Subject: Production reactor for red and amber LED wafers

Hello,

We supply equipment to LED factories and need an MOCVD system: a machine that grows AlInGaP layers from vapour on gallium arsenide wafers. The wafers are 150 mm across and 0.675 mm thick, with a 57.5 mm flat. We expect to sell 30 systems a year.

It should finish at least 25 wafers in 24 hours. One run, from loading to unloading, takes six hours. Growth is at up to 700 °C and down to 60 mbar, with up to 50 standard litres of gas a minute. Rim and centre of a wafer must stay within 3 K. The recipes use nine metal-organic sources, each at its own temperature, plus arsine, phosphine and silane, in hydrogen.

One person loads the machine. Neither the wafers nor the hot parts, which are exchanged regularly, may meet room air; we want under 2 ppm each of oxygen and moisture around them. If the power fails, nothing may drop on the operator's hands, and the dangerous gases must shut off by themselves. Rooms with gas fittings must be under suction; the factories offer 1,800 m³/h.

The machine may take 7.5 m by 2.9 m of floor, 4.0 m of height and 5 tonnes dry. It must travel in sections no longer than 3 m.

The building brings gas from above at 3.0 m, to weld ends: 6.35 mm for the three hydrides, 12.7 mm for hydrogen and nitrogen. Electricity is 480 V and 400/230 V three-phase, 70 kVA in all. Cooling water comes at 4 bar, up to 50 l/min. Chiller and exhaust-gas abatement stand elsewhere.

Build cost should stay under €900,000 a system, with at most €100,000 spent once on tooling.

Regards,
Product management, epitaxy equipment

## Design

**Seven wafers, each turning on its own**

Six hours a run gives four runs a day. Six wafers a run make 24, one short; seven make 28. Eight would push the wafers' circle from 392 to about 444 mm, and disc, chamber and lid would grow with it.

Gas enters at the centre and thins out as it flows outward. On a simple turntable, a wafer's inner edge would always see the richer gas. So each wafer lies in its own satellite, which spins while the main disc turns.

Gears at 700 °C would rub and shed dust. Instead, gas lifts each satellite and drives it through three spiral grooves in its pocket. Satellite and wafer weigh about 4.2 N; over a 165 mm disc that is 4.2 / 0.0214 = 200 Pa, so 2 mbar on average floats them. The feed must be higher, as the pressure falls toward the rim; how much has to be tested. Disc and satellites are milled graphite with a silicon carbide coat.

**Heating a disc that turns**

A resistance heater must run hotter than the disc it heats. An induction coil stays cold, because water runs through it. The 590 mm disc radiates at most 30 kW at 700 °C (51 kW/m² over 0.59 m², both faces and the rim), so I buy a 40 kW generator.

The coil is 12 mm copper tube in eight turns, in a grooved alumina plate. The turns lie 16 mm apart under the wafers' edges and up to 44 mm apart under their middle. The groove is deep enough for 3 mm shims under single turns, to trim the heat.

**Turning a hot disc in vacuum**

A quartz tube carries the disc and keeps its heat from the shaft. Four 17.8 mm arms at each end sit in 18 mm slots, so graphite and steel can grow without splitting the quartz. The drive gas rises through the hollow shaft and a molybdenum tie bolt.

A magnetic fluid seal has no rubbing lip, but it needs a magnetic shaft; hence 17-4PH steel. A 5 N m gear motor drives the shaft through a 20:60 toothed belt. Shaft, bearings and seal form one unit, tested on the bench.

**Chamber, lid and injector**

The chamber is turned and welded 304L, with a 750 mm bore and an 8 mm wall in a water jacket. Water at 4 bar outside and vacuum inside press on the wall with 5 bar: 0.5 × 379 / 8 = 24 MPa. The 3 mm jacket carries 0.4 × 394 / 3 = 53 MPa. 304L yields at about 170 MPa, and a wall this short, under 400 mm, would buckle elastically only above 100 bar.

The lid is 40 mm thick, with 22 mm high water channels over a 10 mm floor. Under full vacuum it bears 45 kN over the bore. It closes on two O-rings in dovetail grooves, squeezed 23%. The space between them is pumped and watched, so a leak shows early.

Hydrides and metal-organics must not react before they reach the wafers. The injector keeps them apart in three outlets, 4, 4 and 7 mm high, and water cools its lowest disc. A loose quartz ceiling, 28 mm over the wafers, keeps deposits off the lid.

**Lifting the lid over someone's hands**

A hinged lid would stand the loose quartz on edge. So the lid rises straight, 350 mm, on a column behind the chamber. The moving weight is laid out as 2.1 kN. It hangs 430 mm in front of the ball screw; with guide blocks 130 mm apart, each of the four takes 2.1 × 430 / 130 / 2 = 3.5 kN.

A 1.27 N m servo through 5:1 and a 5 mm lead gives 5.8 kN at 73% efficiency. Suction between the O-rings would add 4.5 kN, and 6.6 kN is over that rating. The space is therefore vented before the lift may start.

The motor has a brake. At the top, a spring also shoots a 16 mm bolt under the yoke. It draws back only while both hands are on a control desk, out of the gloves.

**Keeping room air out**

A loading robot suits neither the cost aim nor 28 wafers a day. A nitrogen glove box with a purifier does. I considered a box that can be pumped empty, but 20 mm walls would add 0.55 t on the back and sides alone. This box is flushed, so 3 mm stainless sheet is enough there: each millibar inside gives at most 0.0001 × 1,404² / (2 × 3²) = 11 MPa, and such boxes run at a few.

Wafers enter through a pumped round antechamber. The 736 mm ceiling and collector need a wider way out: a flat lock, 760 × 80 mm. Under vacuum its 3 mm sheet would see 0.1 × 760² / (2 × 3²) = 3,200 MPa, so this lock is flushed with nitrogen instead.

**Twelve sources on four like panels**

Three panels serve three bubblers each, every bubbler in its own bath; the fourth takes the hydrides. Each has the same 316L manifold with nine screwed-in valves. That is 120 manifolds a year from one drilling program, and far fewer welds than separate valves and tees.

Springs shut the hydrogen and open the nitrogen when pilot gas fails. The exhaust valves also spring shut, so a relief valve lets the purge out of the reactor.

At 60 mbar, 50 standard litres a minute become 54 m³/h. A 100 m³/h dry pump holds that with its inlet at 33 mbar, which leaves 27 mbar for filter and pipes. Both vent lines lead into the same trap, so their flow must still be added to this sum. The filter trap lies across the row, so it comes out on the operator's side, whole and with its valves shut: phosphorus in it can ignite in air. The cartridge is changed in a nitrogen-filled glove bag under an extracted hood. While the trap is away, nitrogen streams out of the reactor's two open exhaust hoses, so that no air reaches the hot parts.

**One row of bolted cabinets**

Two rows back to back would be 2.5 m deep, and with the gloves standing out about 3.25 m: too much. I set power, gas, vacuum, reactor and transfer sections in one row, with only the pump cabinet and the glove box purifier's hood behind.

Each is a welded steel frame with posts of 40 × 40 × 3 tube, bolted to its neighbour. Gas lines part at unions, and a loop in each run line takes up play between frames. One post serves all four tall frames.

Doors are laser-cut and folded from 1.5 mm sheet. Dies make no sense for eleven patterns and 480 doors a year. Pumps, generator, all valves but the throttle, controllers, baths, purifiers, guides and switchgear are bought.

**Order of assembly**

Weld and coat the frames. Fit the gas cabinet, then join the frames and fit the electrics. Glove box and locks follow, then chamber, shaft unit, coil, disc, lid and lift. Close the box; fit trap and pumps; then doors, tiers and ducts. Prove the interlocks last.

**Check against the brief**

- Output: met, 28 wafers a day against 25, at six hours a run.
- 700 °C and 3 K: to be tested; I estimate 2 K from rim to centre.
- 60 mbar at 50 l/min: to be tested with a loaded filter and both vent lines flowing.
- Sources: met, nine and three.
- Under 2 ppm: to be tested, above all after using the flushed lock and with the trap out.
- One operator: to be tested. The far pockets lie about 740 mm from the middle port, and the gloves are 800 mm long.
- Power failure, lid: met when raised, by brake and bolt, which is rated 10 kN against 2.1 kN; missed on the way. There only the brake holds, so the lid moves only while both hands are on the desk. If the power fails there, hands can still reach under it, so the guide rails need a spring-shut clamp that holds the 2.1 kN at any height. Its room must be worked out: between the guide blocks 46 mm of each rail are free, and the lid bolt's case, which the clamp has to pass, stands 34 mm from the rail's middle.
- Power failure, gases: spring-shut valves; to be proven at commissioning.
- Suction: missed in the glove box, which holds fittings of the lid's gas hoses but stands above room pressure; the gas alarm samples it. The lid's gas hoses and all their fittings need a gas-tight jacket under suction; whether it still bends with the lid must be tested. Elsewhere to be tested; planned at 1,500 m³/h.
- Size: met, 6.75 × 2.55 × 3.63 m within 7.5 × 2.9 × 4.0 m.
- Mass: estimated at 4.2 t; to be weighed.
- Sections: met, with 3 m allowed; the gas cabinet is longest, about 2.7 m with its fittings, and stands 3.0 m high with its supply tubes.
- Gas connections: met, at 3.0 m with the given weld ends.
- Electricity: met, 44 + 15 = 59 kVA for the machine and 230 V × 16 A = 3.7 kVA for service tools, 63 of 70 kVA in all. The building has no 120 V, so the tools get two 230 V sockets behind a 30 mA residual-current breaker in the same box.
- Water: to be tested; 40 l/min warms by 14 K at 40 kW.
- Cost and tooling: not costed. Both must be summed from suppliers' quotes before release, and held against €900,000 and €100,000. Hand loading, like panels, shared posts, folded sheet and bought units serve them.

Two more weak spots remain. The 2 mm gap between ceiling and collector may shrink to about 0.6 mm when the lid is hot and under vacuum; this needs a test. And one gas door on the service side opens only 58°, because its stop button meets the pump cabinet. The button must move to where it clears that cabinet, which stands out 510 mm.

**Arsine beside the gloves, and a lid stopped halfway**

The model below still has the bare hoses and the lift with a single brake. Both hold up its release.

design.py (build123d, millimetres) builds the pieces and their assembly, and ends with product, the parts list, where each made piece names the folder of its shop programs. Part 1 of 12:

FILE: design.py
"""Planetary MOCVD system for seven 150 mm wafers.

The row runs along +y: power cabinet, gas cabinet, vacuum cabinet, glove box with the reactor, transfer section.
The service side, with the pump cabinet, looks to -x; the operator stands at +x.
Doors, rails and tiers are drawn as on a cabinet's face: x along the face, y up, z into the cabinet.
"""
import math
from collections import namedtuple
from contextlib import contextmanager

from build123d import *


# ---------------------------------------------------------------- sizes: cabinets
Module = namedtuple("Module", "name x0 x1 y0 y1 inset door_top top")  # inset: room for a sheet at each end of the frame
HEIGHT, DEPTH, SHEET = 2400, 1250, 2
POWER = Module("Power", 450, DEPTH, -1080, 0, 0, 2110, HEIGHT)
GAS = Module("Gas", 0, DEPTH, 0, 2475, SHEET, 1830, HEIGHT)
VACUUM = Module("Vacuum", 0, DEPTH, GAS.y1, 3300, 0, GAS.door_top, HEIGHT)
PUMP = Module("Pump", -510, 48, GAS.y1, 3725, SHEET, 1826, 1830)
REACTOR = Module("Reactor", 0, DEPTH, VACUUM.y1, 4800, SHEET, GAS.door_top, HEIGHT)
TRANSFER = Module("Transfer", 0, DEPTH, REACTOR.y1, 5550, 0, 905, 932)
TUBE, TUBE_WALL, TUBE_R = 40, 3, 4  # frame tube
HEAD_RAIL, MULLION, HINGE_MULLION, DECK_MULLION = 80, 20, 50, 80
FACE = 25  # from a door's face to its frame
RAIL_Z = FACE + TUBE / 2  # and to the middle of a rail
SILL = 12  # frame over the floor
FLOOR_T, FLOOR_LAP = 3, 15  # the gas cabinet's floor laps its long rails
FLOOR = SILL + TUBE + FLOOR_T  # top of the floor sheets
FOOT_PLATE, FOOT_PLATE_T, FOOT_H = 110, 10, 35
SLING_HOLE, SLING_DROP = 20, 90  # through each post, for a lifting bar
TAPPING_HOLE, GAUGE_TAP, DRAIN_HOLE = 3.8, 6, 10
BOLT_Z = (350, 2250)  # bolts from module to module
SIDE_STUD_Z = (BOLT_Z[0], 1900, BOLT_Z[1])  # studs of the power cabinet's side, in the same holes
PUMP_BOLTS = (-200, 200)  # along the vacuum cabinet's base rail
PANEL_SCREW_Z = [190 + 312 * k for k in range(6)]
TIER_SCREW_Z = (2140, 2340)
PUMP_SCREW_Z, PUMP_RAIL_SCREW, PUMP_MID_RAIL = (40, 465, 915, 1375, 1800), (-10, 8), 887
GAS_BAY = 810  # pitch of the uprights that carry the gas panels
UPRIGHT_X = 453  # from the nearer row of doors

DOOR_T, DOOR_DEEP, FOLD_R, DOOR_GAP, DOOR_SILL = 1.5, 15.5, 2.5, 5, 15
GAS_DOOR, POWER_DOOR, PUMP_DOOR, BASE_DOOR = 825, 540, 625, 750  # pitches
DOOR_SWING, DOOR_AJAR, DOOR_LIFT = 100, 6, 24
LIFT_NOTCH = DOOR_LIFT + 1
DOOR_LIP, LIP_PLAY = 14, 0.3  # of a door without a latch: it reaches behind its latched neighbour, which holds it shut
HINGE_IN, HINGE_DEEP, HINGE_END, HINGE_PIN, LUG_T = 6, 6, 200, 5, 10  # axis from the door's edge and face; from its ends
SEAL_W, SEAL_T, SEAL_LAP = 18, 13, 2  # sponge seal
LUG_TAB, LEAF_TAB, EARTH_STRAP = (32, 12, 0), (56, 42, 4), 240  # tips of a hinge's earth tabs, from its pin; the wire between them
SWITCH_DROP, SWITCH_IN, SWITCH_LONG = 29, 110, 80  # interlock under the door's top edge, and from its free edge
LATCH_IN, WIDE_LATCH_IN, LATCH_HOLE = 30, 60, 22.5  # from the door's pitch line
GAS_LATCH_Z, PUMP_LATCH_Z, POWER_LATCH_Z = 1038, 952, 1153
CAM_DEEP, CAM_W, CAM_T, CAM_REACH, CAM_BEVEL = 34, 14, 4, 18, 1
KEEPER, KEEPER_LIP, KEEPER_RAMP = (11, 30, 5), 1.5, 30  # the ramp in degrees
LEVER_PIVOT, LEVER_OUT = -19, 28
WINDOW, WINDOW_R, WINDOW_Z = (600, 275), 80, 703  # over the rubber
RUBBER_LAP, RUBBER_WEB, PANE_T = 6, 7, 3
VENT_Z, VENT_SLOT, VENT_PITCH, VENT_COUNT = 243, (42, 3), (55.5, 11), (8, 8)
STOP_Z, STOP_IN, STOP_DISC, STOP_TRAVEL = 1725, (135, 85), 88, 5  # stop buttons on the first and the third gas door
STOP_LOOP, STOP_LUG = 440, (65, 19)  # free length of a stop button's wires; their tie under its axis and behind its seat
RACK_WINDOW_Z = 1200  # a gas door's window, on end
SCREEN, SCREEN_CUT, SCREEN_Z = (400, 310), (360, 270), 1500

TIER_RAIL, TIER_STILE, TIER_WIDE_STILE, TIER_DEEP, TIER_BACK = 45, 60, 100, 20, 3
TIER_LEDGE, TIER_PANEL_T, TIER_PANEL_GAP, TIER_SCREW_IN = 25, 1.5, 2, (14, 42)
TIER_FRONT, INFILL_FOLD = FACE - TIER_BACK - TIER_DEEP, TIER_BACK + TIER_DEEP
TIER_BOLTS = {"Gas": (-1000, 1000), "Power": (-400, 400), "Vacuum": (-300, 300)}
# Openings of the tier on the service side: piece, from and to along the module, distance between its two pulls.
TIER_OPENINGS = {
    "Gas": [("Gas tier panel A", 60, 272, 0), ("Gas tier panel B", 332, 1073, 610), ("Gas tier panel C", 1133, 1524, 0),
            ("Gas tier panel D", 1584, 1763, 0), ("Gas tier panel E", 1823, 2268, 290), ("Gas tier panel F", 2328, 2415, 0)],
    "Power": [("Power tier panel", 45, 490, 370), ("Power tier panel", 590, 1035, 370)],
    "Vacuum": [("Vacuum tier panel", 60, 382.5, 0), ("Vacuum tier panel", 442.5, 765, 0)],
}
PULL, PULL_OUT, PULL_D = 118, 35, 10
END_OPENING = (128, 800, 1870, 2352)  # in the gas cabinet's end panel: x and z
SPARE_HOLE = (18, 180, 2376)  # over that opening: d, x, z
SIDE_SPLIT = 2097  # where the power cabinet's side panel meets its header
HOOD_X, HOOD_Y, HOOD_FLANGE = -370, (REACTOR.y0 + 30, 4200), 25
HOOD_COVER, HOOD_SCREW_Z = (510, 400), (1900, 2330)
HOOD_COVER_U = 155  # from the hood's middle, so that the purifier comes out beside the water pipe
INLET_SLOT, INLET_PITCH, INLET_COUNT, INLET_AT = (56, 8), (96, 18), (2, 18), (-220, 2165)  # air inlet in the hood's near end; its middle: x, z
HOOD_PORT_Y, HOOD_PORT_Z, HOOD_PORT_TAIL = 3480, (2135, 2035), 22  # the purifier's regeneration gas, in and out
WATER_PIPE, WATER_PIPE_AT, WATER_PIPE_TOP = 22, ((-388, 3170), (-388, 3660)), 2920

# ---------------------------------------------------------------- sizes: on the roofs
DUCT, DUCT_WALL, DUCT_BEND, DUCT_Z, HEADER_X = 180, 1, 180, 2900, 1180
ELBOW_SEAMS, DUCT_SEAM, DUCT_SOCKET, SOCKET_BEADS = 4, (4, 1.5), 130, (0, 33, 126)  # a seam: wide, proud; beads from the socket's top
GAS_DUCTS = [(DEPTH / 2, y) for y in (305, 860, 1935)]
RISER, ELBOW_LEG, VACUUM_DUCT = DUCT_Z - DUCT_BEND - HEIGHT, HEADER_X - DEPTH / 2 - 2 * DUCT_BEND, (235, 2950)
DUCT_RIM, DUCT_FLANGE_T, COLLAR_SCREWS = 30, 3, 3  # the flanges of the ducts
DUCT_BAND = (10, 0.8)  # clamp band: its width to each side of a socket's mouth; thick
LARGE_DUCT, LARGE_BEND_Z, OUTLET_DUCT, LARGE_REDUCER = 224, 2660, 160, 90  # over the vacuum cabinet
LARGE_HEADING, LARGE_TURNS = 62, (120, 60)  # its elbow's plane, from +x; over the top, and back to the level
STACK_AT, STACK_D = (-220, 2700), (125, 150, 200)
STACK_Z = (PUMP.top, 2085, 2190, 2320, 2490, 3390, 3625)  # foot, first cone, middle pipe, second cone, slanted pipe, head, flange
STACK_LEAN, STACK_RING, STACK_BAND_Z, PROBE_Z = 7, 8, 2015, 2215
PROBE, PROBE_OUT, PROBE_BORE, PROBE_PORT = (8, 210), 90, (4, 46), (2, 42)  # bore and port from its outer end
HOOD_VENT, HOOD_VENT_AT, HOOD_VENT_TOP, HOOD_CONE = STACK_D[0], (-185, 3450), 2865, (180, 120)
GAUGE_D, GAUGE_DEEP, GAUGE_RISE = 112, 46, 62
GAUGES = [(45, 165, 8), (45, 695, 8), (45, 2730, 70)]  # x, y, height of the post
TOWER_AT, TOWER_D, TOWER_BASE, TOWER_LAMP = (545, -432), 40, 60, 46
SUPPLY_TOP = 3000  # where the building takes over
SUPPLY_Y, SUPPLY_TUBES = 100, [(283, 6.35), (322, 6.35), (357, 12.7), (396, 6.35), (433, 12.7)]
PULL_BOX, PULL_BOX_DEEP, PULL_BOX_AT = 305, 100, (651, 2250)
PULL_BOX_HUBS, PULL_BOX_SCREW, PULL_BOX_FIX = ((10, 60), (85, 25)), 135, 90  # hubs: x from its middle, conduit
OUTLET_BOX, OUTLET_DEEP, OUTLET_AT, OUTLET_HUB = 102, 52, (69, 2169), 24
SMALL_BOX, SMALL_BOX_AT, SMALL_COVER_T, SMALL_COVER_SCREW = (120, 120, 40), (950, 2252), 2, 50
SMALL_FIX = [Vector(-1, 1) * u for u in (-SMALL_COVER_SCREW, SMALL_COVER_SCREW)]
CONDUIT, CONDUIT_HUB = 20, (29, 12)  # of the alarm wires; a hub: d, long
CONDUIT_BODY, CONDUIT_BODY_AT, CONDUIT_BODY_DROP = (38, 112, 32), Vector(-24, -37), 42  # its back hub on the box's cover; its lower end under that hub
CONDUIT_OFFSET = (-68, 115, 225)  # sideways; from and to, over the body
BOX_FIX = 15  # screws of the outlet box, above and below its middle; they go in through a socket's opening
STRUT, STRUT_RAIL, STRUT_SLOT_PITCH = 41, 420, 50
FLEX_AT, FLEX_D = (100, 1020), 38
LOOP_AT, LOOP_TOP, LOOP_OUT, LOOP_BEND = (1110, 2235), 2410, 38, 65  # where the short flexible conduit enters the power cabinet: x, z
MONITOR_AT, MONITOR, MONITOR_PORT = (-415, 2590), (120, 80, 125), (30, 22)  # draught monitor beside the stack
MONITOR_SCREWS = [(MONITOR_AT[0], MONITOR_AT[1] + y) for y in (-50, 50)]

# ---------------------------------------------------------------- sizes: reactor, all
CENTRE = Vector(720, (REACTOR.y0 + REACTOR.y1) / 2)  # the chamber's axis
DECK, DECK_T, DECK_X, DECK_LONG, DECK_HOLE = 950, 20, (66, 1179), 1410, 806  # top of the glove box floor
DECK_BEARERS, DECK_BOLTS, ROOF_SCREWS = (-470, 470), (-450, 450), (0,)
REACTOR_BEARERS = (3740, 4320)
BORE, WALL, WATER_GAP, JACKET_T = 750, 8, 10, 3
JACKET_PORT, STANDPIPE_TOP = 8, DECK - 6
CUT_OUT_AT, CUT_OUT_LONG = (330, -150), 35  # thermal cut-out under the base
FLANGE_D, FLANGE_T, FLANGE_BOLTS, FLANGE_GRIP = 880, 40, (856, 8), 15
EYE_BOLT, DECK_EYES, DECK_TAP_DEEP = 12, ((-400, 380), 620), 15.5
BASE_D, BASE_T, BASE_Z = 800, 30, 750
BASE_CHANNEL, SEAL_WATER_Z, HEATER_PURGE = (304, 364), -38, (100, -310)  # water under the base and round the fluid seal; gas for the room of the coil
RIM, WELL = DECK + FLANGE_T, BASE_Z + BASE_T  # the lid's seat; the chamber's floor
LID_D, LID_T, LID_RINGS, DECK_RING, CORD = 830, 40, (765, 801), 819, 5.3  # O-rings by their bores
DOVETAIL = (4.6, 4.1, 24)  # groove for that cord: mouth, depth, slant of its walls in degrees
CHANNEL_DEEP, CHANNEL_LEDGE, COVER_T, COVER_PLAY = 15, 4, 6, 0.2
LID_CHANNELS, LID_FLOOR, LID_COVER_T = ((140, 376), (416, 660)), 10, 8  # water over the whole susceptor
VIEW_PAD, LID_PAD, PAD_CORNER = 72, 32, 5  # left standing between the channels: for the window; for the bolts and the purge
WATER_STUBS = [(-105, -58), (105, -58), (0, -295), (0, 295)]
LID_BOLTS, LID_SPACER, SPACER_D, SPACER_HEAD, SPACER_BORES, SPACER_FLOOR = 140, 30, 24, (34, 8), (11, 18), 12
WAFER, WAFER_T, WAFER_FLAT, WAFER_POCKET = 150, 0.675, 57.5, (151, 0.7)  # wafer 150, wafer pocket 151
SATELLITES, SATELLITE_D, SATELLITE_T, ORBIT = 7, 165, 10, 392
SUSCEPTOR_D, SUSCEPTOR_T, SUSCEPTOR_TOP, PASSAGE_Z = 590, 24, 955, 5
SUSCEPTOR_Z = SUSCEPTOR_TOP - SUSCEPTOR_T
CEILING_D, CEILING_T, CEILING_GAP, RIM_GAP = 736, 6, 1, 2  # gaps under the lid, and over the collector
INJECTOR_D, INJECTOR_BOLTS, INJECTOR_TOP, NOZZLE_SEATS, INLET_Z = 60, (108, 4), 140, (90, 125), (75, 115)  # heights over the lid's seat
NOZZLE_D, NOZZLE_LIPS, NOZZLE_THREAD, NOZZLE_BORE, INJECTOR_BORES = 58, (-18, -28), (36, 1.5, 15), 30, (42, 31)
STEM_D, STEM_TOP, STEM_WATER, STEM_PORT = 24, 200, (5, 6.75), (10, 180)  # inner nozzle; its water bores: d, from the axis; their ports: from the axis, high
NOZZLE_FOOT, NOZZLE_ROOM, NOZZLE_COVER = 6, (52, 8, 4), (54, 1.5)  # the water room in its foot: outer, inner, deep
INJECTOR_FLANGE, INJECTOR_HEAD, AXIS_RING = (130, 16), 64, (82, 3.5)  # that ring seals injector and spindle housing
VIEW_BORE, VIEW_BOLTS, SIGHT_HOLE, CEILING_KEY = 16, (56, 3), 10, (340, 0)
SUPPORT, SUPPORT_FOOT, DRIVE_CROSS, DRIVE_SLOT = (90, 70), 830, (17.8, 4.5, 10), (18, 4.5)  # cross: wide, high, inside corner; slot: wide, deep to its round bottom's centre
TIE_BOLT, TIE_THREAD, TIE_HEAD, TIE_NECK, TIE_BORES, TIE_PINS = 12, (10, 18), (30, 6), (8, 6), (4, 3), (4, 4, 20)  # pin holes: d, deep, circle
HUB_SPIGOT, HUB_SCREWS = (40, 20), (26, 2)
COLLECTOR, POST_H, EXHAUST_R = (594, 736), 118, 334
COIL_WALL, INNER_TURNS, COIL_SLEEVE, COIL_GROOVE = 2, 5, (15, 1.4, 16), (13, 6)  # sleeve: d, wall, long; groove: wide, deep
COIL_RADII = (90, 111, 127, 143, 187, 217, 250, 266, 282)  # after each turn: close under the wafers' edges, open under their middle
COIL_TUBE, COIL_TURNS, COIL_LEAD, COIL_BEND, COIL_END = 12, len(COIL_RADII) - 1, 49, 30, 655
BUSH_THREADS, BUSH_RING, BUSH_HEAD, BUSH_TAIL, BUSH_GLAND, COIL_FLATS = (32, 24), (38, 3.5), (56, 14), 30, (16.6, 4), (50, 30)
COIL_PLATE, COIL_PLATE_T, COIL_POSTS, POST_SOCKET = (100, 586), 8, (400, 3), (22, 3)
COIL_Z = WELL + POST_H + COIL_PLATE_T + COIL_TUBE / 2
COIL_LEADS = [(-COIL_LEAD, COIL_RADII[0]), (COIL_LEAD, COIL_RADII[-1])]
THERMOCOUPLE_AT, THERMOCOUPLE_D, THERMOCOUPLE_GLAND, THERMOCOUPLE_GAP = (157, 132), 6, 12, 1.5  # between two turns; its tip under the susceptor
HOUSING_BOLTS, CAP_BOLTS, BEARING_Z, BEARING = (120, 4), (82, 3), (615, 680), (40, 68, 15)  # 6008
CAP_T, PYROMETER_FLANGE, HOUSING_FLANGE = 8, 8, 15
RELIEF, TOMMY_HOLE, FINE_PITCH = 3, 5, 1.5
SPINDLE_BORE, UNION_THREAD, SPINDLE_THREAD, SPINDLE_FLAT = 12, (16, 1.5, 18), (1.5, 10), (14, 12)  # threads end in their length; flat: from the axis, long
SHAFT_Z, FLUID_SEAL = (555, 603, 820), (62, 45, 55)  # lower end, pulley's shoulder, upper end
TEETH, BELT_PITCH, BELT_Z, BELT_CENTRES = (20, 60), 5, 580, 197.43  # belt 600 long
MOTOR_Z, MOTOR_PLATE_T, MOTOR_POSTS, GEAR_MOTOR_LONG = 553, 6, 55, 153.5
UNION_Z = 500
TANK_AT, TANK = (695, 4312), (310, 400, 566)  # capacitor box under the coil
UNIT_FOOT = (30, 4)  # the base plates of capacitor box and generator: how far they stand out; thick
TANK_FEET = [Vector((TANK[0] + UNIT_FOOT[0]) / 2, -150) * side for side in (-1, 1)]
SCROLL_AT, SCROLL_FEET = [(880, 3600), (880, 3880)], [(-107.5, -93), (107.5, 93)]
SCROLL_PORTS = [(-155, 0, 290), (-93, 0, 290)]  # outlet, inlet
REACTOR_FLOOR_SCREWS = [Vector(pump) + Vector(foot) for pump in SCROLL_AT for foot in SCROLL_FEET]

# ---------------------------------------------------------------- sizes: lid lift, glove box and antechamber, all
STROKE, LEAD, GAS_HOSE = 350, 5, 1000
LIFT_FORCE, SPINDLE_TORQUE = 5800, 12  # N; N m
COLUMN, COLUMN_X, COLUMN_TOP, LIFT_PLATE = (100, 200, 6), 130, 1705, 20
COLUMN_FOOT, COLUMN_BOLTS = (76, 262, 300), ((100, 245), 128)
WAY_X, WAY_T, WAY_Z, WAY_LONG, WAY_HALF, WAY_SCREW_PITCH = 195, 15, 1370, 660, 70, 120  # face of the rails' plate, its middle
BLOCK_H, BLOCK_Z, BLOCK_HOLES = 40, (1125, 1255), 17.5
YOKE_Z, YOKE_HALF, CARRIAGE_H, CARRIAGE_T, RIB_Y, RIB_T = RIM + LID_T + LID_SPACER, 175, 220, 18, 110, 15
SCREW_X, SCREW_LOW, NUT_BOLTS, SUPPORT_BOLTS, SUPPORT_SEAT = 290, 1035, (51, 4), (70, 4), 12
BRIDGE_H, BRIDGE_T, BRIDGE_SIDE, BRIDGE_SCREWS = 115, 6, 60, 88
LID_BOLT, LID_BOLT_TRAVEL, LID_BOLT_THREAD, LIFT_KEY = 16, 14, 36, (5, 18)
LID_BOLT_Z = YOKE_Z + STROKE - LID_BOLT / 2 - 2  # it shoots 2 under the raised yoke
BOX_X, BOX_HALF, BOX_TOP, BOX_T, BOX_FRAME_T = (69, 1179), 702, 2100, 3, 15
GLAZING, GLAZING_Z, GLAZING_LAP, GLAZING_T, CLAMP_T = (1200, 680), 1390, 40, 12, 5
HATCH, FRAME_TAP_DEEP = (1030, 1324), 11
GASKET, REBATE = (9, 5), (10, 3.3, 16)  # sponge: wide, thick; its rebate: wide, deep, corner
GLOVES, GLOVE_Z, GLOVE_D, GLOVE_BEAD, GLOVE_BAND = (-420, 0, 420), 1300, 220, (18, 24, 2.5), (26, 38, 0.8)  # bead and band: from, to, thick
LOOP_PIPES, LOOP_PIPE_D = [(3600, 2000), (3930, 2000)], 40  # to the purifier in the hood: y, z
PURIFIER_X, PURIFIER_LONG, PURIFIER_FEET = (-340, -40), 440, [Vector(-110, -180), Vector(110, 180)]
LOCK_X, LOCK_Z, LOCK_D, LOCK_WALL, LOCK_LONG = 850, 1360, 324, 3, 600
LOCK_FLANGE, LOCK_FLANGE_T, LOCK_CIRCLE, LOCK_MOUTH, LOCK_PASS, LOCK_RING = 420, 20, 380, 408, 426, 328
LOCK_DOOR, LOCK_DOOR_T, LOCK_LIFT, LOCK_SWING, LOCK_STOP = 350, 15, 8, 100, 28  # LOCK_STOP: degrees round the flange from pivot to stop
BAR_Z, BAR_T, PIN_SHOULDER, TRAY_TRAVEL, SHELF = 33, 19, 20, 280, (200, 540, 4)
LOCK_POST_H = BAR_Z + BAR_T - PIN_SHOULDER  # the shut door's screw presses the bar under the heads of its pins
LOCK_PORT_Y, LOCK_HOSE_X, SADDLE_Y, SADDLE_T = 4880, 230, 5290, 6
SERVICE_LOCK, SERVICE_Z, SERVICE_LONG, SERVICE_PORT = (760, 80), 1045, 750, (-320, 200)  # flat lock for ceiling, susceptor and collector
SERVICE_FRAME, SERVICE_COVER, SERVICE_COVER_T, SERVICE_FOLD = (850, 170), (820, 130), 16, 6
FLAP_HINGE, FLAP_LEAF_T, FLAP_STUD = (440, 10), 4, 8  # hinge: long, its knuckle; the thread of a latch
FLAP_AXIS = Vector(0, -(SERVICE_COVER[1] + FLAP_HINGE[1]) / 2, SERVICE_COVER_T + FLAP_LEAF_T / 2)
SERVICE_Y = CENTRE.Y + BOX_HALF + BOX_FRAME_T + SERVICE_LONG / 2
SERVICE_VENT, SERVICE_GROMMET = (CENTRE.X + SERVICE_PORT[0], SERVICE_Y + SERVICE_PORT[1]), (160, 2250)
GENERATOR_AT, GENERATOR = (780, 5180), (720, 483, 710)
GENERATOR_FEET = [Vector((GENERATOR[0] + UNIT_FOOT[0]) / 2, y) for y in (-195, 195)]  # at its front, where the door opens on them
DESK_AT, DESK, DESK_SCREWS = Vector(1168, 5070), (100, 420, 60), [Vector(0, y) for y in (-170, 170)]  # of the lid, on the transfer section

# ---------------------------------------------------------------- sizes: vacuum line, all
WEB = 3.9  # between two flanges, over the centring ring
KF = {25: (40, 26.2, 28, 24, 30), 40: (55, 41.2, 44, 40, 40)}  # KF flange: outside, recess, tube, bore, length
ISO63, KF_RECESS, ISO_RECESS, CLAW_GROOVE = (95, 70, 76, 68, 30), 2.5, 4.5, (80, 90, 2)  # ISO-K63 flange, likewise; depths; its groove
ISO_T = 12
PUMP_H, PUMP_INLET, PUMP_EXHAUST, VALVE_ARM = 400, -93, (350, 150), 88
TRAP_Y, TRAP_Z, TRAP_X, TRAP_D, TRAP_WALL = 2900, FLOOR + PUMP_H + WEB + VALVE_ARM, (330, 1100), 273, 3
TRAP_RIM, TRAP_RIM_T, TRAP_BOLTS, TRAP_RING, TRAP_PORT = 330, 16, (310, 6), 278, 283
COLD_LOOP_OUT = 30  # its ends over the trap's rim
EXHAUST_VALVE, EXHAUST_TAP, EXHAUST_PILOT = 150, (45, 0, 30), (-150, 0, 85)  # its length; its side port and the end of its actuator, from its flange
VENT_VALVE, VENT_VALVE_Z, PUMP_BELLOWS, TRAP_VALVE, GAUGE_HIGH = 160, TRAP_Z + TRAP_D / 2 - 5, 130, 100, 150
TIE_RODS = (8, 58, 7)  # of the bellows, between the claws: thread, from the axis, thickness of their lugs
CRADLE, CRADLE_DROP = (500, 240, 6), 85  # its horns end so far under the trap's axis
TRAP_SCREWS = [(sum(TRAP_X) / 2 + x, TRAP_Y + y) for x in (-220, 220) for y in (-90, 90)]
PUMP_AT = ((PUMP.x0 + PUMP.x1) / 2, TRAP_Y - PUMP_INLET)
PUMP_BEARERS = (PUMP_AT[1] - 240, PUMP_AT[1] + 240)
PUMP_FEET = [(-195, -160), (195, 160)]  # a screw in each of its skids
THROTTLE_LONG, THROTTLE_BLOCK, THROTTLE_BORE, HOSE = 100, 96, 36, 500
THROTTLE_T, THROTTLE_SHAFT, THROTTLE_FOOT, THROTTLE_GLAND, VANE_D = THROTTLE_LONG - 2 * ISO63[4], 12, 41, (BUSH_GLAND[0], 3.7), THROTTLE_BORE - 0.2
TAIL_AT, TAIL_LOW = (PUMP_AT[0], 2900), 1690  # the riser to the abatement, and its lower end
RELIEF_X, RELIEF_FOOT, RELIEF_OUTLET = 240, 35, (0, -40, 60)  # relief valve on the foreline: from its axis
RELIEF_TAPS = [(0, -100, -11), (0, -165, -11)]  # stubs on the tail bend, for the trap's and the reactor's relief
LINE_WINDOW, SERVICE_WINDOW, FORELINE_WINDOW = (370, 1010, 1500, 1640), (530, 760, 50, 200), (2780, 3020, 430, 760)
REACTOR_WINDOW = (190, *SERVICE_WINDOW[1:])

# ---------------------------------------------------------------- sizes: gas panels and electrics, all
GAS_PANEL, GAS_PANEL_Z, GAS_PANEL_T, GAS_PANEL_FIX = GAS_BAY - 2, (880, 1660), 3, 10
SOURCES, COLUMN_U, LINE_Z = (-215, 0, 215), 25, 12.7  # three to a panel; the carrier comes down at -COLUMN_U
QUARTER, HALF_INCH, FACE_SEAL, FACE_SEAL_PITCH, GLAND, STUB = 6.35, 12.7, 14.29, 1.411, 25, 40  # face seal 1/4
TUBE_BORES = (10.3, 4.5)
BATH_TOP, BATH_WELL, BUBBLER_D, BUBBLER_H, BUBBLER_CAP = 600, 420, 89, 200, 10
HAND_VALVE_Z, HAND_VALVE, PIGTAIL = BATH_WELL + BUBBLER_H + BUBBLER_CAP, 80, 200
PIGTAIL_Z = HAND_VALVE_Z + HAND_VALVE + GLAND
BYPASS_Z, MFC_Z, MFC_LONG, MFC_FOOT = 1100, 1422, 124, (9, 34.5)  # MFC foot
MANIFOLD, GALLERY_Z, GALLERIES, VALVE_OFFSET = (600, 100, 40), 24, {"vent": -35, "carrier": -5, "run": 25}, 8
WELD_STUB = 20  # free length that the orbital welding head needs; it clears 17 round the tube
MANIFOLD_Z, MANIFOLD_SCREWS = MFC_Z + MFC_LONG / 2 + GLAND + MANIFOLD[1] / 2, [(-110, 41), (110, 41)]
CONTROLLER_HIGH, CARTRIDGE_HIGH, BYPASS_HIGH = {"Flow": 125, "Pressure": 110}, 48, 60
PUSH_STUB, PUSH_LONG = 15, 58.5  # push controller, from the end of its manifold
LINE_UNION, RUN_LOOP = 160, (2720, 2880, 120)  # the run line's loop: from and to y, high
BALANCE_LONG, BALANCE_BLOCK, BALANCE_DROP = 280, 80, 115  # the vent's pressure control: over its glands; its block; its sockets under the carrier gallery
INLET_VALVE, CHANGEOVER_INLET = 120, (-50, 40, 60)  # height of the valves on the hydrogen getter; where the nitrogen enters, from that getter's outlet
PILOT_PASS = (290, 1318)  # in a gas panel, for pilot hoses to what stands behind it
PIGTAIL_LOOP, MONITOR_HIGH = (30, 125, 70), 110  # from, to, out
KNOB_Y, BATH_FEET, GETTER_FEET = 36.25, [(-322, 50)], [(155, -100), (-155, 100)]
FEED_CLIP, FEED_CLIP_X, FEED_CLIP_Y, FEED_CLIP_SCREWS = (90, 135, 10), 580, 1100, [(-32, 0), (4, 0)]
DRAUGHT_SWITCH_AT, DRAUGHT_SWITCH_H = (790, 70), 60  # on the gas cabinet's ceiling, where the room's air reaches it
BYPASS_VALVES = [(-COLUMN_U, -22), (COLUMN_U, -22), (0, 22)]
GALLERY_D, VALVE_SEAT, VALVE_PORT = 8, (22, 1, 8), 3  # the seat's thread, pitch and depth
VALVE_ROOM, SIDE_PORT, VALVE_GASKET, VALVE_THREAD = (16, 6, 1.5), 6, (20, 17, 0.5), 5.5  # room and gasket: outer, inner, deep; the port from the seat's axis
PILOT_AT, PILOT, PILOT_VALVES, PILOT_PITCH = Vector(107.5, 1215), (90, 260, 60), 20, 11.5
BUS_LEVEL, BUS_BEND = 225, 48  # of the cables over the controllers and the monitors
REGULATOR_AT, REGULATOR = Vector(870, 180), (100, 60, 75)  # of the pilot gas, under the ceiling
FEED_Z, FEED_LEVELS, FEED_AISLE = 1850, (1745, 1760, 1778, 1795, 1812), (555, 585, 615)
GETTER_AT, GETTER, GETTER_PORTS = [(950, 300), (1000, 650)], (280, 280, 1000), 50
CABLE_SOCKET, CABLE_SOCKETS = 16, [(x, 62) for x in (385, 345, 305, 265, 225)]  # four for the bus, one for the doors
BOX_SOCKETS = [(690, 1570), (630, 1570)]  # in the glove box's side, for the lift and for the instruments: x, z
TRUNK, TRUNK_X, TRUNK_Y = (120, 60), 660, (125, GAS.y1 + 10)
CHASE_Y, CHASE_PLAY = 140, 0.3  # the wall between the tubes' way in and the extracted tier
PLATE_X, PLATE_Z, PLATE_T, PLATE_SCREW_Z = 800, (200, 2050), 3, (250, 2025)
DIN_LONG, DIN_ROWS, DIN_SCREWS, WIRE_DUCTS = 880, (600, 900, 1200, 1500), 425, (750, 1050, 1350, 1680)
WIRE_DUCT, WIRE_SLOT, SLOT_PITCH, DUCT_RIVET = 60, 20, 40, 6
# What stands on the mounting plate: width, height and depth; its level; its places along the plate.
Device = namedtuple("Device", "size z us")
DEVICES = {
    "Terminal row": Device((400, 70, 75), DIN_ROWS[0], (-215, 215)),
    "Controller": Device((400, 125, 125), DIN_ROWS[1], (-200,)),
    "Safety relay": Device((45, 99, 118), DIN_ROWS[1], (80,)),
    "Control supply": Device((86, 125, 132), DIN_ROWS[1], (170, 270)),
    "Board carrier": Device((166, 106, 17), DIN_ROWS[2], (-180,)),
    "Load contactor": Device((45, 85, 98), DIN_ROWS[2], (160, 240, 80, 0)),  # process pump, lid seal pump, baths with purifiers, antechamber pump
    "Heater contactor": Device((85, 127, 135), DIN_ROWS[2], (390,)),
    "Motor drive": Device((45, 100, 115), DIN_ROWS[3], (-320, -400)),
    "Circuit breakers": Device((504, 85, 76), DIN_ROWS[3], (-8,)),
    "Earth block": Device((80, 70, 75), DIN_ROWS[3], (300,)),
    "Main breaker": Device((78, 130, 70), 1850, (400, 200)),
    "Servo drive": Device((45, 150, 150), 1850, (0,)),
    "Bus hub": Device((285, 60, 60), 1960, (-310,)),
}
EARTH_STUD = (720, -850)
ISOLATOR_THREAD, ISOLATOR_DIAL, ISOLATOR_GAP = 25, 68, 3  # the main breakers are worked through the operator's door; its gap round each dial
BOARD, BOARD_Z, BOARD_PLUG_Y = (160, 100, 1.6), 14, 40  # interlock board
TRAY, GAS_TRAY, REACTOR_TRAY = (160, 30, 3), (650, 60, 2420), (300, 3360, 4740)  # cable trays on the floors: x, from and to y
TIE_HOLE, TIE_SPAN = 4, 9
GROMMETS, GROMMET_LIP = {"Small": (20, 12), "Large": (50, 42)}, 1  # hole and bore
POWER_GROMMETS = [(630, 85), (700, 85)]  # in the gas end panel: x, z
PUMP_GROMMETS = [(2640, 85), (2600, 1700)]  # in the vacuum cabinet's back: y, z
DOOR_GROMMET, PURIFIER_GROMMET = (1160, 846), (-175, HOOD_VENT_AT[1])  # in both ends of the reactor frame: x, z; in the pump cabinet's roof: x, y
RACK_RAIL_Z, RACK_HOLES = 52, 232.5  # 19 inch
RACK_UNIT, RACK_TOP, RACK_EARS = 44.45, 1350, {3: 57.15, 4: 101.6}  # IEC 60297: a height unit; the upper unit's level; from hole to hole in a panel
RACK = {"Recipe computer": (4, 300, RACK_TOP - 13 * RACK_UNIT), "Process regulator": (3, 240, RACK_TOP - 7.5 * RACK_UNIT), "Gas alarm unit": (4, 260, RACK_TOP)}  # height units, depth, level

# ---------------------------------------------------------------- sizes: water and purge, all
PIPE_GLAND = (26, 1)  # its thread in the pump cabinet's roof
WATER_PIPE_LOW, WATER_BAR, WATER_PORT, WATER_PORTS = 1430, (40, 260), 12, (80, 130, 180, 230)  # ports from the bar's top
PORT_PITCH, WATER_FACE = 1, 40  # from the pipe's axis
FLOW_SWITCH_LONG, FLOW_SOCKET = 50, Vector(28, -75, 0)  # one in the return of each circuit
WATER_WINDOW, LID_WATER_WINDOW = (3400, 3640, 560, 660), (3130, 3240, 1500, 1580)  # in the backs of reactor and vacuum cabinet: y and z
BOX_WATER, BOX_PURGE, BOX_REFILL = [(480, 1540), (560, 1540)], (760, 1540), (577, 1220)  # stubs in the glove box's sides: x, z
WELD_HOLES = (6.4, 12.8)  # in the glove box, for tubes of 6.35 and 12.7
STUB_LONG = {"Water stub": 40, "Gas stub": 35, "Jacket standpipe": STANDPIPE_TOP - BASE_Z + 40}
SEAL_VALVE_AT, SEAL_VALVE, SEAL_VALVE_STUD = (0, -640), (60, 44, 40), (22, 30)  # on the deck; it pumps, shuts or vents the room between the lid's rings
SEAL_VALVE_PORTS, SEAL_VALVE_SOCKET = (62, -48), Vector(-52, 0, 48)  # heights of its nipples, to the rings and to the pump
SAMPLE_PORTS, CEILING_LANES, CEILING_TIES = (-140, -170, -200, -110), (1046, 1060, 1074, 1088, 1102), (-280, -100, 100, 280)  # across the alarm unit; x of the hoses; along each bay
SAMPLE_GROMMET, LANE_GROMMET = (878, 1405), (CEILING_LANES[3], 1797)  # in both ends of the gas cabinet: x, z
PUMP_PROBE, BOX_PROBE = (2760, 1690), (985, 1610)  # in the vacuum cabinet's back, under the pump cabinet's stack: y, z; in the glove box's side: x, z
SAMPLE_PROBE, CEILING_PROBE, PARTITION_PROBE = 18, (CEILING_LANES[1], 1350), (CEILING_LANES[2], 1740)  # its height; x, y; x, z
EXHAUST_BLOCK, EXHAUST_BLOCK_Y, EXHAUST_BORE, EXHAUST_THREAD = (50, 120, 25), 85, (10, 100), (12, 1, 14)  # y from the duct's axis
JOIST_LOOP = 295  # free length of a hose under a joist
NITROGEN_Z, NITROGEN_Y = 2250, 3430  # where the glove box's nitrogen passes over it, and enters the hood
SCROLL_GROMMET, HEATER_GROMMET, SCROLL_HOSE_PITCH = (555, 470), (970, 660), 24  # in the reactor's partition: x, z
LID_SENSORS, LID_SENSOR_Y = (1070, 1640), -115

# ---------------------------------------------------------------- materials and finishes
BLUE, NAVY, BLACK = "#1a6fc4 paint", "#0e1738 paint", "#111214 paint"
GREY, WHITE, BOX_GREY = "#bdbcb8 paint", "#dfded9 paint", "#8f9596 paint"
S235, DC01, SS304, SS304L, SS316L = "mild steel S235", "steel DC01", "stainless steel 304", "stainless steel 304L", "stainless steel 316L"
SS430, ALUMINIUM, STAINLESS = "stainless steel 430", "aluminium 6061-T6", "stainless"
X, Y, Z = Vector(1, 0, 0), Vector(0, 1, 0), Vector(0, 0, 1)
PITCH = {3: 0.5, 4: 0.7, 5: 0.8, 6: 1, 8: 1.25, 10: 1.5, 12: 1.75, 16: 2}
LOCK_TURNS = 360 * LOCK_LIFT / PITCH[16]  # degrees of a lock door's screw
PIECES, TIE_HOLES = {}, {}


def made(name, material, finish=STAINLESS, **words):
    """Enters a piece that the shop makes in the parts list."""
    PIECES[name] = {"folder": name.lower().replace(" ", "_"), "material": material, "finish": finish, **words}
    return lambda function: function


def bought(name, sold_as, material, finish, grams, **words):
    """Enters a bought unit in the parts list."""
    PIECES[name] = {"bought": sold_as, "material": material, "finish": finish, "grams": grams, **words}
    return lambda function: function


def takes_ties(name, face=0, thickness=FLOOR_T):
    """Gives a sheet, or the wall that begins at z = face, two holes for each cable tie that the harnesses put on it."""
    holes = TIE_HOLES.setdefault(name, [])

    def pierce(blank):
        with BuildPart() as plate:
            add(blank)
            drill(TIE_HOLE, thickness, raised(holes, face))
        return plate.part

    return lambda function: lambda: pierce(function())


def thread(d, start, way, length, pitch=None, male=False):
    return {"male": male, "d": d, "pitch": pitch or PITCH[d], "from": list(Vector(start)), "to": list(Vector(start) + way * length)}


# ---------------------------------------------------------------- features, used inside BuildPart
def block(x0, x1, y0, y1, z0, z1, mode=Mode.ADD):
    with Locations(((x0 + x1) / 2, (y0 + y1) / 2, (z0 + z1) / 2)):
        Box(abs(x1 - x0), abs(y1 - y0), abs(z1 - z0), mode=mode)


def slab(width, height, radius, z0, z1, centre=(0, 0), mode=Mode.ADD):
    """A rectangle with round corners, from z0 to z1."""
    with BuildSketch(Plane.XY.offset(z0)) as outline:
        with Locations(centre):
            RectangleRounded(width, height, radius) if radius else Rectangle(width, height)
    extrude(outline.sketch, z1 - z0, dir=Z, mode=mode)


def prism(corners, z0, z1, mode=Mode.ADD):
    with BuildSketch(Plane.XY.offset(z0)) as outline:
        Polygon(*corners, align=None)
    extrude(outline.sketch, z1 - z0, dir=Z, mode=mode)


def boss(d, length, starts, way=Z, mode=Mode.ADD):
    """A cylinder from each start along way."""
    with Locations(*[Plane(Vector(start), z_dir=way) for start in starts]):
        Cylinder(d / 2, length, align=(Align.CENTER, Align.CENTER, Align.MIN), mode=mode)


def drill(d, depth, starts, way=Z):
    boss(d, depth, starts, way, Mode.SUBTRACT)


def turn(profile, mode=Mode.ADD):
    """Revolves the corners (radius, z) about z."""
    with BuildSketch(Plane.XZ) as half:
        Polygon(*profile, align=None)
    revolve(half.sketch, Axis.Z, mode=mode)


def sleeve(outer, inner, z0, z1, mode=Mode.ADD):
    turn([(inner / 2, z0), (outer / 2, z0), (outer / 2, z1), (inner / 2, z1)], mode)


def hexagon(flats, length, start, way=Z, bore=0):
    with BuildSketch(Plane(Vector(start), Y if way == X else X, way)) as outline:
        RegularPolygon(flats / 2, 6, major_radius=False)
        if bore:
            Circle(bore / 2, mode=Mode.SUBTRACT)
    extrude(outline.sketch, length, dir=way)


def bend(corners, d, wall, radius):
    """Tube, or rod if it has no wall, bent round the corners."""
    with BuildLine() as path:
        FilletPolyline(*corners, radius=radius)
    with BuildSketch(Plane(Vector(corners[0]), z_dir=Vector(corners[1]) - Vector(corners[0]))) as section:
        Circle(d / 2)
        if wall:
            Circle(d / 2 - wall, mode=Mode.SUBTRACT)
    sweep(section.sketch, path.wire())


def box_tube(length, high=TUBE, deep=TUBE, wall=TUBE_WALL):
    """Rectangular tube along x, about the origin."""
    radius = TUBE_R - TUBE_WALL + wall
    with BuildSketch(Plane.YZ.offset(-length / 2)) as section:
        RectangleRounded(high, deep, radius)
        RectangleRounded(high - 2 * wall, deep - 2 * wall, radius - wall, mode=Mode.SUBTRACT)
    extrude(section.sketch, length, dir=X)


def folded(corners, t, plane, length, radius=None):
    """Sheet folded along its middle line through the corners, half its length to each side of the plane. radius: inside, t if left out."""
    with BuildSketch(plane.offset(-length / 2)) as section:
        with BuildLine():
            FilletPolyline(*corners, radius=(radius or t) + t / 2)
        trace(line_width=t)
    extrude(section.sketch, length, dir=plane.z_dir)


def pan(width, height, deep, t, radius=FOLD_R, lip=0, short=0):
    """Sheet with its outer face on z = 0 and all four edges folded up; the corners stay open.
    lip: the side along x whose edge is folded outward again. short: the side whose edge leaves room for a neighbour's lip."""
    for across, length, plane, side in ((width, height, Plane.XZ, lip or short), (height, width, Plane.YZ, 0)):
        half, back = (across - t) / 2, deep - t / 2
        edge = [(half, back), (across / 2 + DOOR_LIP, back)] if side and lip else [(half, deep - abs(side) * (t + LIP_PLAY))]
        folded([(x * (side or 1), z) for x, z in [(-half, deep), (-half, t / 2), (half, t / 2), *edge]], t, plane, length - 2 * (radius + t), radius)
    for y in pair(height / 2 - radius - t) if lip else ():  # the neighbour can be lifted onto its hinges
        slab(2 * (DOOR_LIP + t), 2 * LIFT_NOTCH, 0, deep - t - radius, deep, (lip * (width / 2 + DOOR_LIP), y), Mode.SUBTRACT)


def circle(d, count, z=0, start=0):
    """Points on a bolt circle."""
    return [Vector(d / 2, 0, z).rotate(Axis.Z, start + 360 * k / count) for k in range(count)]


def grid(xs, ys, z=0):
    return [Vector(x, y, z) for x in xs for y in ys]


def pair(half):
    return (-half, half)


# ---------------------------------------------------------------- standard parts
CAP_HEAD = {3: 5.5, 4: 7, 5: 8.5, 6: 10, 8: 13, 10: 16, 12: 18}
KEY = {3: 2.5, 4: 3, 5: 4, 6: 5, 8: 6, 10: 8, 12: 10}
BUTTON_HEAD = {4: (7.6, 2.2, 2.5), 5: (9.5, 2.75, 3), 6: (10.5, 3.3, 4)}
NUT = {5: (8, 4.7), 8: (13, 6.8), 12: (18, 10.8)}


def make_cap_screw(d, length):
    with BuildPart() as screw:
        turn([(0, -length), (d / 2, -length), (d / 2, 0), (CAP_HEAD[d] / 2, 0), (CAP_HEAD[d] / 2, d), (0, d)])
        with BuildSketch(Plane.XY.offset(d)):
            RegularPolygon(KEY[d] / 2, 6, major_radius=False)
        extrude(amount=-0.55 * d, mode=Mode.SUBTRACT)
    return screw.part


def make_button_screw(d, length):
    head, high, key = BUTTON_HEAD[d]
    with BuildPart() as screw:
        turn([(0, -length), (d / 2, -length), (d / 2, 0), (head / 2, 0), (head / 2, 0.2 * high), (0.4 * head, 0.65 * high), (0.25 * head, high), (0, high)])
        with BuildSketch(Plane.XY.offset(high)):
            RegularPolygon(key / 2, 6, major_radius=False)
        extrude(amount=-0.6 * high, mode=Mode.SUBTRACT)
    return screw.part


def make_nut(d):
    with BuildPart() as nut:
        with BuildSketch():
            RegularPolygon(NUT[d][0] / 2, 6, major_radius=False)
            Circle(d / 2, mode=Mode.SUBTRACT)
        extrude(amount=NUT[d][1])
    return nut.part


def make_stud(d, length):
    with BuildPart() as stud:
        boss(d, length, [(0, 0, 0)])
    return stud.part


def make_tapping_screw():
    with BuildPart() as screw:
        turn([(0, -13), (0.5, -13), (2.4, -9.2), (2.4, 0), (4.55, 0), (4.55, 2.3), (3.05, 4), (0, 4)])
        for wide, long_ in ((1, 4.6), (4.6, 1)):
            slab(wide, long_, 0, 2, 4, mode=Mode.SUBTRACT)
    return screw.part


def grommet(size):
    """The sheet lies from z = 0 upward."""
    hole, bore = GROMMETS[size]
    with BuildPart() as ring:
        sleeve(hole + 2 * GROMMET_LIP, bore, -4, SHEET + 4)
        chamfer(ring.edges().filter_by(GeomType.CIRCLE).group_by(SortBy.RADIUS)[-1], 2)
        sleeve(hole + 2 * GROMMET_LIP, hole, 0, SHEET, Mode.SUBTRACT)
    return ring.part


@bought("Small grommet", "rubber grommet for a 20 mm hole, 2 mm panel", "rubber", "black rubber", 2)
def make_small_grommet():
    return grommet("Small")


@bought("Large grommet", "rubber grommet for a 50 mm hole, 2 mm panel", "rubber", "black rubber", 8)
def make_large_grommet():
    return grommet("Large")


@bought("Flange nut", "serrated flange nut M5", SS304, STAINLESS, 2, threads=[thread(5, (0, 0, 0), Z, NUT[5][1])])
def make_flange_nut():
    with BuildPart() as nut:
        add(make_nut(5))
        sleeve(11.8, 5, 0, 1)
    return nut.part


# ---------------------------------------------------------------- pieces: frames
def long(module):
    """Length of a module's frame along the row."""
    return module.y1 - module.y0 - 2 * module.inset


def across(module):
    return module.x1 - module.x0 - 2 * FACE


def middle(module, z=0):
    return Vector((module.x0 + module.x1) / 2, (module.y0 + module.y1) / 2, z)


def post_middle(module):
    return (SILL + module.top - SHEET) / 2


def head_z(module):
    """Middle of the rail on which the doors shut."""
    return min(module.door_top, module.top - SHEET - HEAD_RAIL / 2)


def clear_height(module):
    return head_z(module) - HEAD_RAIL / 2 - SILL - TUBE


def tier_z(module):
    """Lower edge, middle and clear height of the tier over the doors."""
    low = module.door_top + DOOR_GAP
    return low, (low + HEIGHT) / 2, HEIGHT - low - 2 * TIER_RAIL


def feet(module):
    return grid(pair((across(module) - FOOT_PLATE) / 2 - TUBE), pair((long(module) - FOOT_PLATE) / 2 - TUBE))


# Doors of a face: middle along the face, pitch, side of the hinges.
DOORS = {
    "Gas": [(-GAS_DOOR, GAS_DOOR, -1), (0, GAS_DOOR, 1), (GAS_DOOR, GAS_DOOR, 1)],
    "Power": [(side * POWER_DOOR / 2, POWER_DOOR, side) for side in pair(1)],
    "Pump": [(side * PUMP_DOOR / 2, PUMP_DOOR, side) for side in pair(1)],
    "Vacuum": [(0, GAS_DOOR, 1)],
    "Reactor": [(side * BASE_DOOR / 2, BASE_DOOR, side) for side in pair(1)],
    "Transfer": [(0, BASE_DOOR, -1)],
}


def post(module, screw_z=()):
    """Corner post, x up: tapped for the side panels, drilled for the bolts to the next module."""
    mid = post_middle(module)
    with BuildPart() as tube:
        box_tube(2 * (mid - SILL))
        for z in screw_z:
            drill(5, TUBE, [(z - mid, 0, -TUBE / 2)])
        drill(9, TUBE, grid([z - mid for z in SIDE_STUD_Z if z < module.top], [0], -TUBE / 2))
        drill(SLING_HOLE, TUBE, [(module.top - SLING_DROP - mid, 0, -TUBE / 2)])
    return tube.part


def rail(module, high=TUBE, holes=(), gauges=()):
    """Rail between the posts of a face; holes: (d, x, y) through both walls; the gauges feel the draught through it."""
    with BuildPart() as tube:
        box_tube(long(module) - 2 * TUBE, high)
        for d, x, y in holes:
            drill(d, TUBE, [(x, y, -TUBE / 2)])
        for _, y, _ in gauges:
            drill(GAUGE_TAP, high, [(y - middle(module).Y, -high / 2, 0)], Y)
    return tube.part


def switch_in(module):
    """The base doors' switches stand off from the chamber."""
    return 2 * SWITCH_IN if module is REACTOR else SWITCH_IN


def switch_holes(module, level=None):
    level = level or module
    return [(12, u - side * (pitch / 2 - switch_in(module)), level.door_top - SWITCH_DROP - head_z(level)) for u, pitch, side in DOORS[module.name]]


def lower_tier_holes(module):
    return [(5.5, u, DOOR_GAP + TIER_RAIL / 2) for u in TIER_BOLTS[module.name]]


def upper_tier_holes(module):
    return [(5.5, u, SHEET + (TUBE - TIER_RAIL) / 2) for u in TIER_BOLTS[module.name]]

def member(length, high=TUBE, deep=TUBE, wall=TUBE_WALL):
    with BuildPart() as tube:
        box_tube(length, high, deep, wall)
    return tube.part


@made("Post", S235, NAVY)
@takes_ties("Post", TUBE / 2 - TUBE_WALL, TUBE_WALL)
def make_post():
    return post(GAS, [*PANEL_SCREW_Z, *TIER_SCREW_Z])


@made("Pump post", S235, BLACK)
def make_pump_post():
    return post(PUMP, PUMP_SCREW_Z)


@made("Transfer post", S235, NAVY)
def make_transfer_post():
    return post(TRANSFER)


@made("Cross rail", S235, NAVY)
def make_cross_rail():
    return member(across(GAS) - 2 * TUBE)


@made("Deck bearer", S235, NAVY)
def make_deck_bearer():  # the deck's screws go in through its lower wall
    with BuildPart() as tube:
        box_tube(across(REACTOR) - 2 * TUBE, TUBE, HEAD_RAIL)
        drill(16, TUBE_WALL, grid(DECK_BOLTS, [0], -HEAD_RAIL / 2))
        drill(7, TUBE_WALL, grid(DECK_BOLTS, [0], HEAD_RAIL / 2), -Z)
    return tube.part


@made("Short rail", S235, NAVY)
def make_short_rail():  # across the power cabinet, and along the transfer section
    return member(across(POWER) - 2 * TUBE)


@made("Pump cross rail", S235, BLACK)
def make_pump_cross_rail():
    with BuildPart() as tube:
        box_tube(across(PUMP) - 2 * TUBE)
        drill(5, TUBE, [(PUMP_RAIL_SCREW[0], -TUBE / 2, PUMP_RAIL_SCREW[1])], Y)
    return tube.part


@made("Gas rail", S235, NAVY)
def make_gas_rail():
    return rail(GAS, holes=upper_tier_holes(GAS), gauges=GAUGES[:2])


@made("Gas head rail", S235, NAVY)
@takes_ties("Gas head rail", TUBE / 2 - TUBE_WALL, TUBE_WALL)
def make_gas_head_rail():
    return rail(GAS, HEAD_RAIL, switch_holes(GAS) + lower_tier_holes(GAS))


@made("Power rail", S235, NAVY)
def make_power_rail():
    return rail(POWER, holes=upper_tier_holes(POWER))


@made("Power head rail", S235, NAVY)
def make_power_head_rail():
    return rail(POWER, HEAD_RAIL, switch_holes(POWER) + lower_tier_holes(POWER))


@made("Vacuum rail", S235, NAVY)
def make_vacuum_rail():
    return rail(VACUUM, holes=upper_tier_holes(VACUUM) + [(9, u, 0) for u in PUMP_BOLTS], gauges=GAUGES[2:])


@made("Vacuum head rail", S235, NAVY)
def make_vacuum_head_rail():
    return rail(VACUUM, HEAD_RAIL, switch_holes(VACUUM) + lower_tier_holes(VACUUM))


@made("Pump rail", S235, BLACK)
def make_pump_rail():
    return rail(PUMP, holes=[(9, middle(PUMP).Y - middle(VACUUM).Y - u, 0) for u in PUMP_BOLTS])


@made("Pump head rail", S235, BLACK)
def make_pump_head_rail():
    return rail(PUMP, HEAD_RAIL, switch_holes(PUMP))


@made("Reactor rail", S235, NAVY)
def make_reactor_rail():
    with BuildPart() as tube:
        add(rail(REACTOR))
        drill(5, TUBE_WALL, [(u, TUBE / 2, 0) for u in ROOF_SCREWS], -Y)
    return tube.part


@made("Deck rail", S235, NAVY)
def make_deck_rail():
    return rail(REACTOR, HEAD_RAIL, switch_holes(REACTOR, TRANSFER))


@made("Transfer head rail", S235, NAVY)
def make_transfer_head_rail():
    return rail(TRANSFER, HEAD_RAIL, switch_holes(TRANSFER))


@made("Gas mullion", S235, NAVY)
def make_gas_mullion():
    return member(clear_height(GAS), MULLION, wall=2)


@made("Hinge mullion", S235, NAVY)
def make_hinge_mullion():
    return member(clear_height(GAS), HINGE_MULLION)


@made("Power mullion", S235, NAVY)
def make_power_mullion():
    return member(clear_height(POWER), MULLION, wall=2)


@made("Pump mullion", S235, BLACK)
def make_pump_mullion():
    return member(clear_height(PUMP), MULLION, wall=2)


@made("Deck mullion", S235, NAVY)
def make_deck_mullion():
    return member(clear_height(TRANSFER), DECK_MULLION)


def foot_plate(module):
    """From base rail to base rail, for two feet."""
    with BuildPart() as plate:
        slab(across(module) - 2 * TUBE, FOOT_PLATE, 0, 0, FOOT_PLATE_T)
        drill(16, FOOT_PLATE_T, [X * foot.X for foot in feet(module)[::2]])
    return plate.part


@made("Foot plate", S235, NAVY)
def make_foot_plate():
    return foot_plate(GAS)


@made("Power foot plate", S235, NAVY)
def make_power_foot_plate():
    return foot_plate(POWER)


@made("Pump foot plate", S235, BLACK)
def make_pump_foot_plate():
    return foot_plate(PUMP)


@bought("Levelling foot", "levelling foot M16 x 40 with hexagon socket 8 in the stem, base 80, 800 kg", "zinc steel", "zinc steel", 170, threads=[thread(16, (0, 0, FOOT_H), Z, 40, male=True)])
def make_levelling_foot():  # set from inside the cabinet, through the floor
    with BuildPart() as foot:
        turn([(0, 0), (40, 0), (40, 5), (15, 20), (8, 22), (8, FOOT_H + 40), (0, FOOT_H + 40)])
        with BuildSketch(Plane.XY.offset(FOOT_H)):
            RegularPolygon(12, 6, major_radius=False)
        extrude(amount=-9)
        with BuildSketch(Plane.XY.offset(FOOT_H + 40)):
            RegularPolygon(4, 6, major_radius=False)
        extrude(amount=-10, mode=Mode.SUBTRACT)
    return foot.part


@made("Latch keeper", S235, NAVY)
def make_latch_keeper():  # the cam comes in from -x and climbs the ramp, which draws the door onto the seal
    width, length, high = KEEPER
    land = (high - KEEPER_LIP) / math.tan(math.radians(KEEPER_RAMP)) - width / 2
    with BuildPart() as keeper:
        with BuildSketch(Plane.XZ):
            Polygon((-width / 2, 0), (width / 2, 0), (width / 2, high), (land, high), (-width / 2, KEEPER_LIP), align=None)
        extrude(amount=length / 2, both=True)
    return keeper.part


# ---------------------------------------------------------------- pieces: floors, roofs and side panels
def sheet(width, height, holes=(), windows=(), t=SHEET, centre=(0, 0)):
    """Flat sheet. holes: (d, x, y); windows: (x0, x1, y0, y1); centre: where its middle lies in their measures."""
    with BuildPart() as plate:
        with BuildSketch():
            Rectangle(width, height)
            for d, x, y in holes:
                with Locations((x - centre[0], y - centre[1])):
                    Circle(d / 2, mode=Mode.SUBTRACT)
            for x0, x1, y0, y1 in windows:
                with Locations(((x0 + x1) / 2 - centre[0], (y0 + y1) / 2 - centre[1])):
                    RectangleRounded(x1 - x0, y1 - y0, 6, mode=Mode.SUBTRACT)
        extrude(amount=t)
    return plate.part


def sized(d, points):
    return [(d, point.X, point.Y) for point in map(Vector, points)]


def floor_sheet(module, holes=(), windows=(), t=FLOOR_T):
    """Lies between the long rails, on the cross rails."""
    return sheet(across(module) - 2 * TUBE - 1, long(module), holes, windows, t, tuple(middle(module)))


def floor(module, holes=()):
    return floor_sheet(module, sized(30, [middle(module) + foot for foot in feet(module)]) + list(holes))


def roof(module, holes=()):
    return sheet(across(module), long(module), holes, centre=tuple(middle(module)))
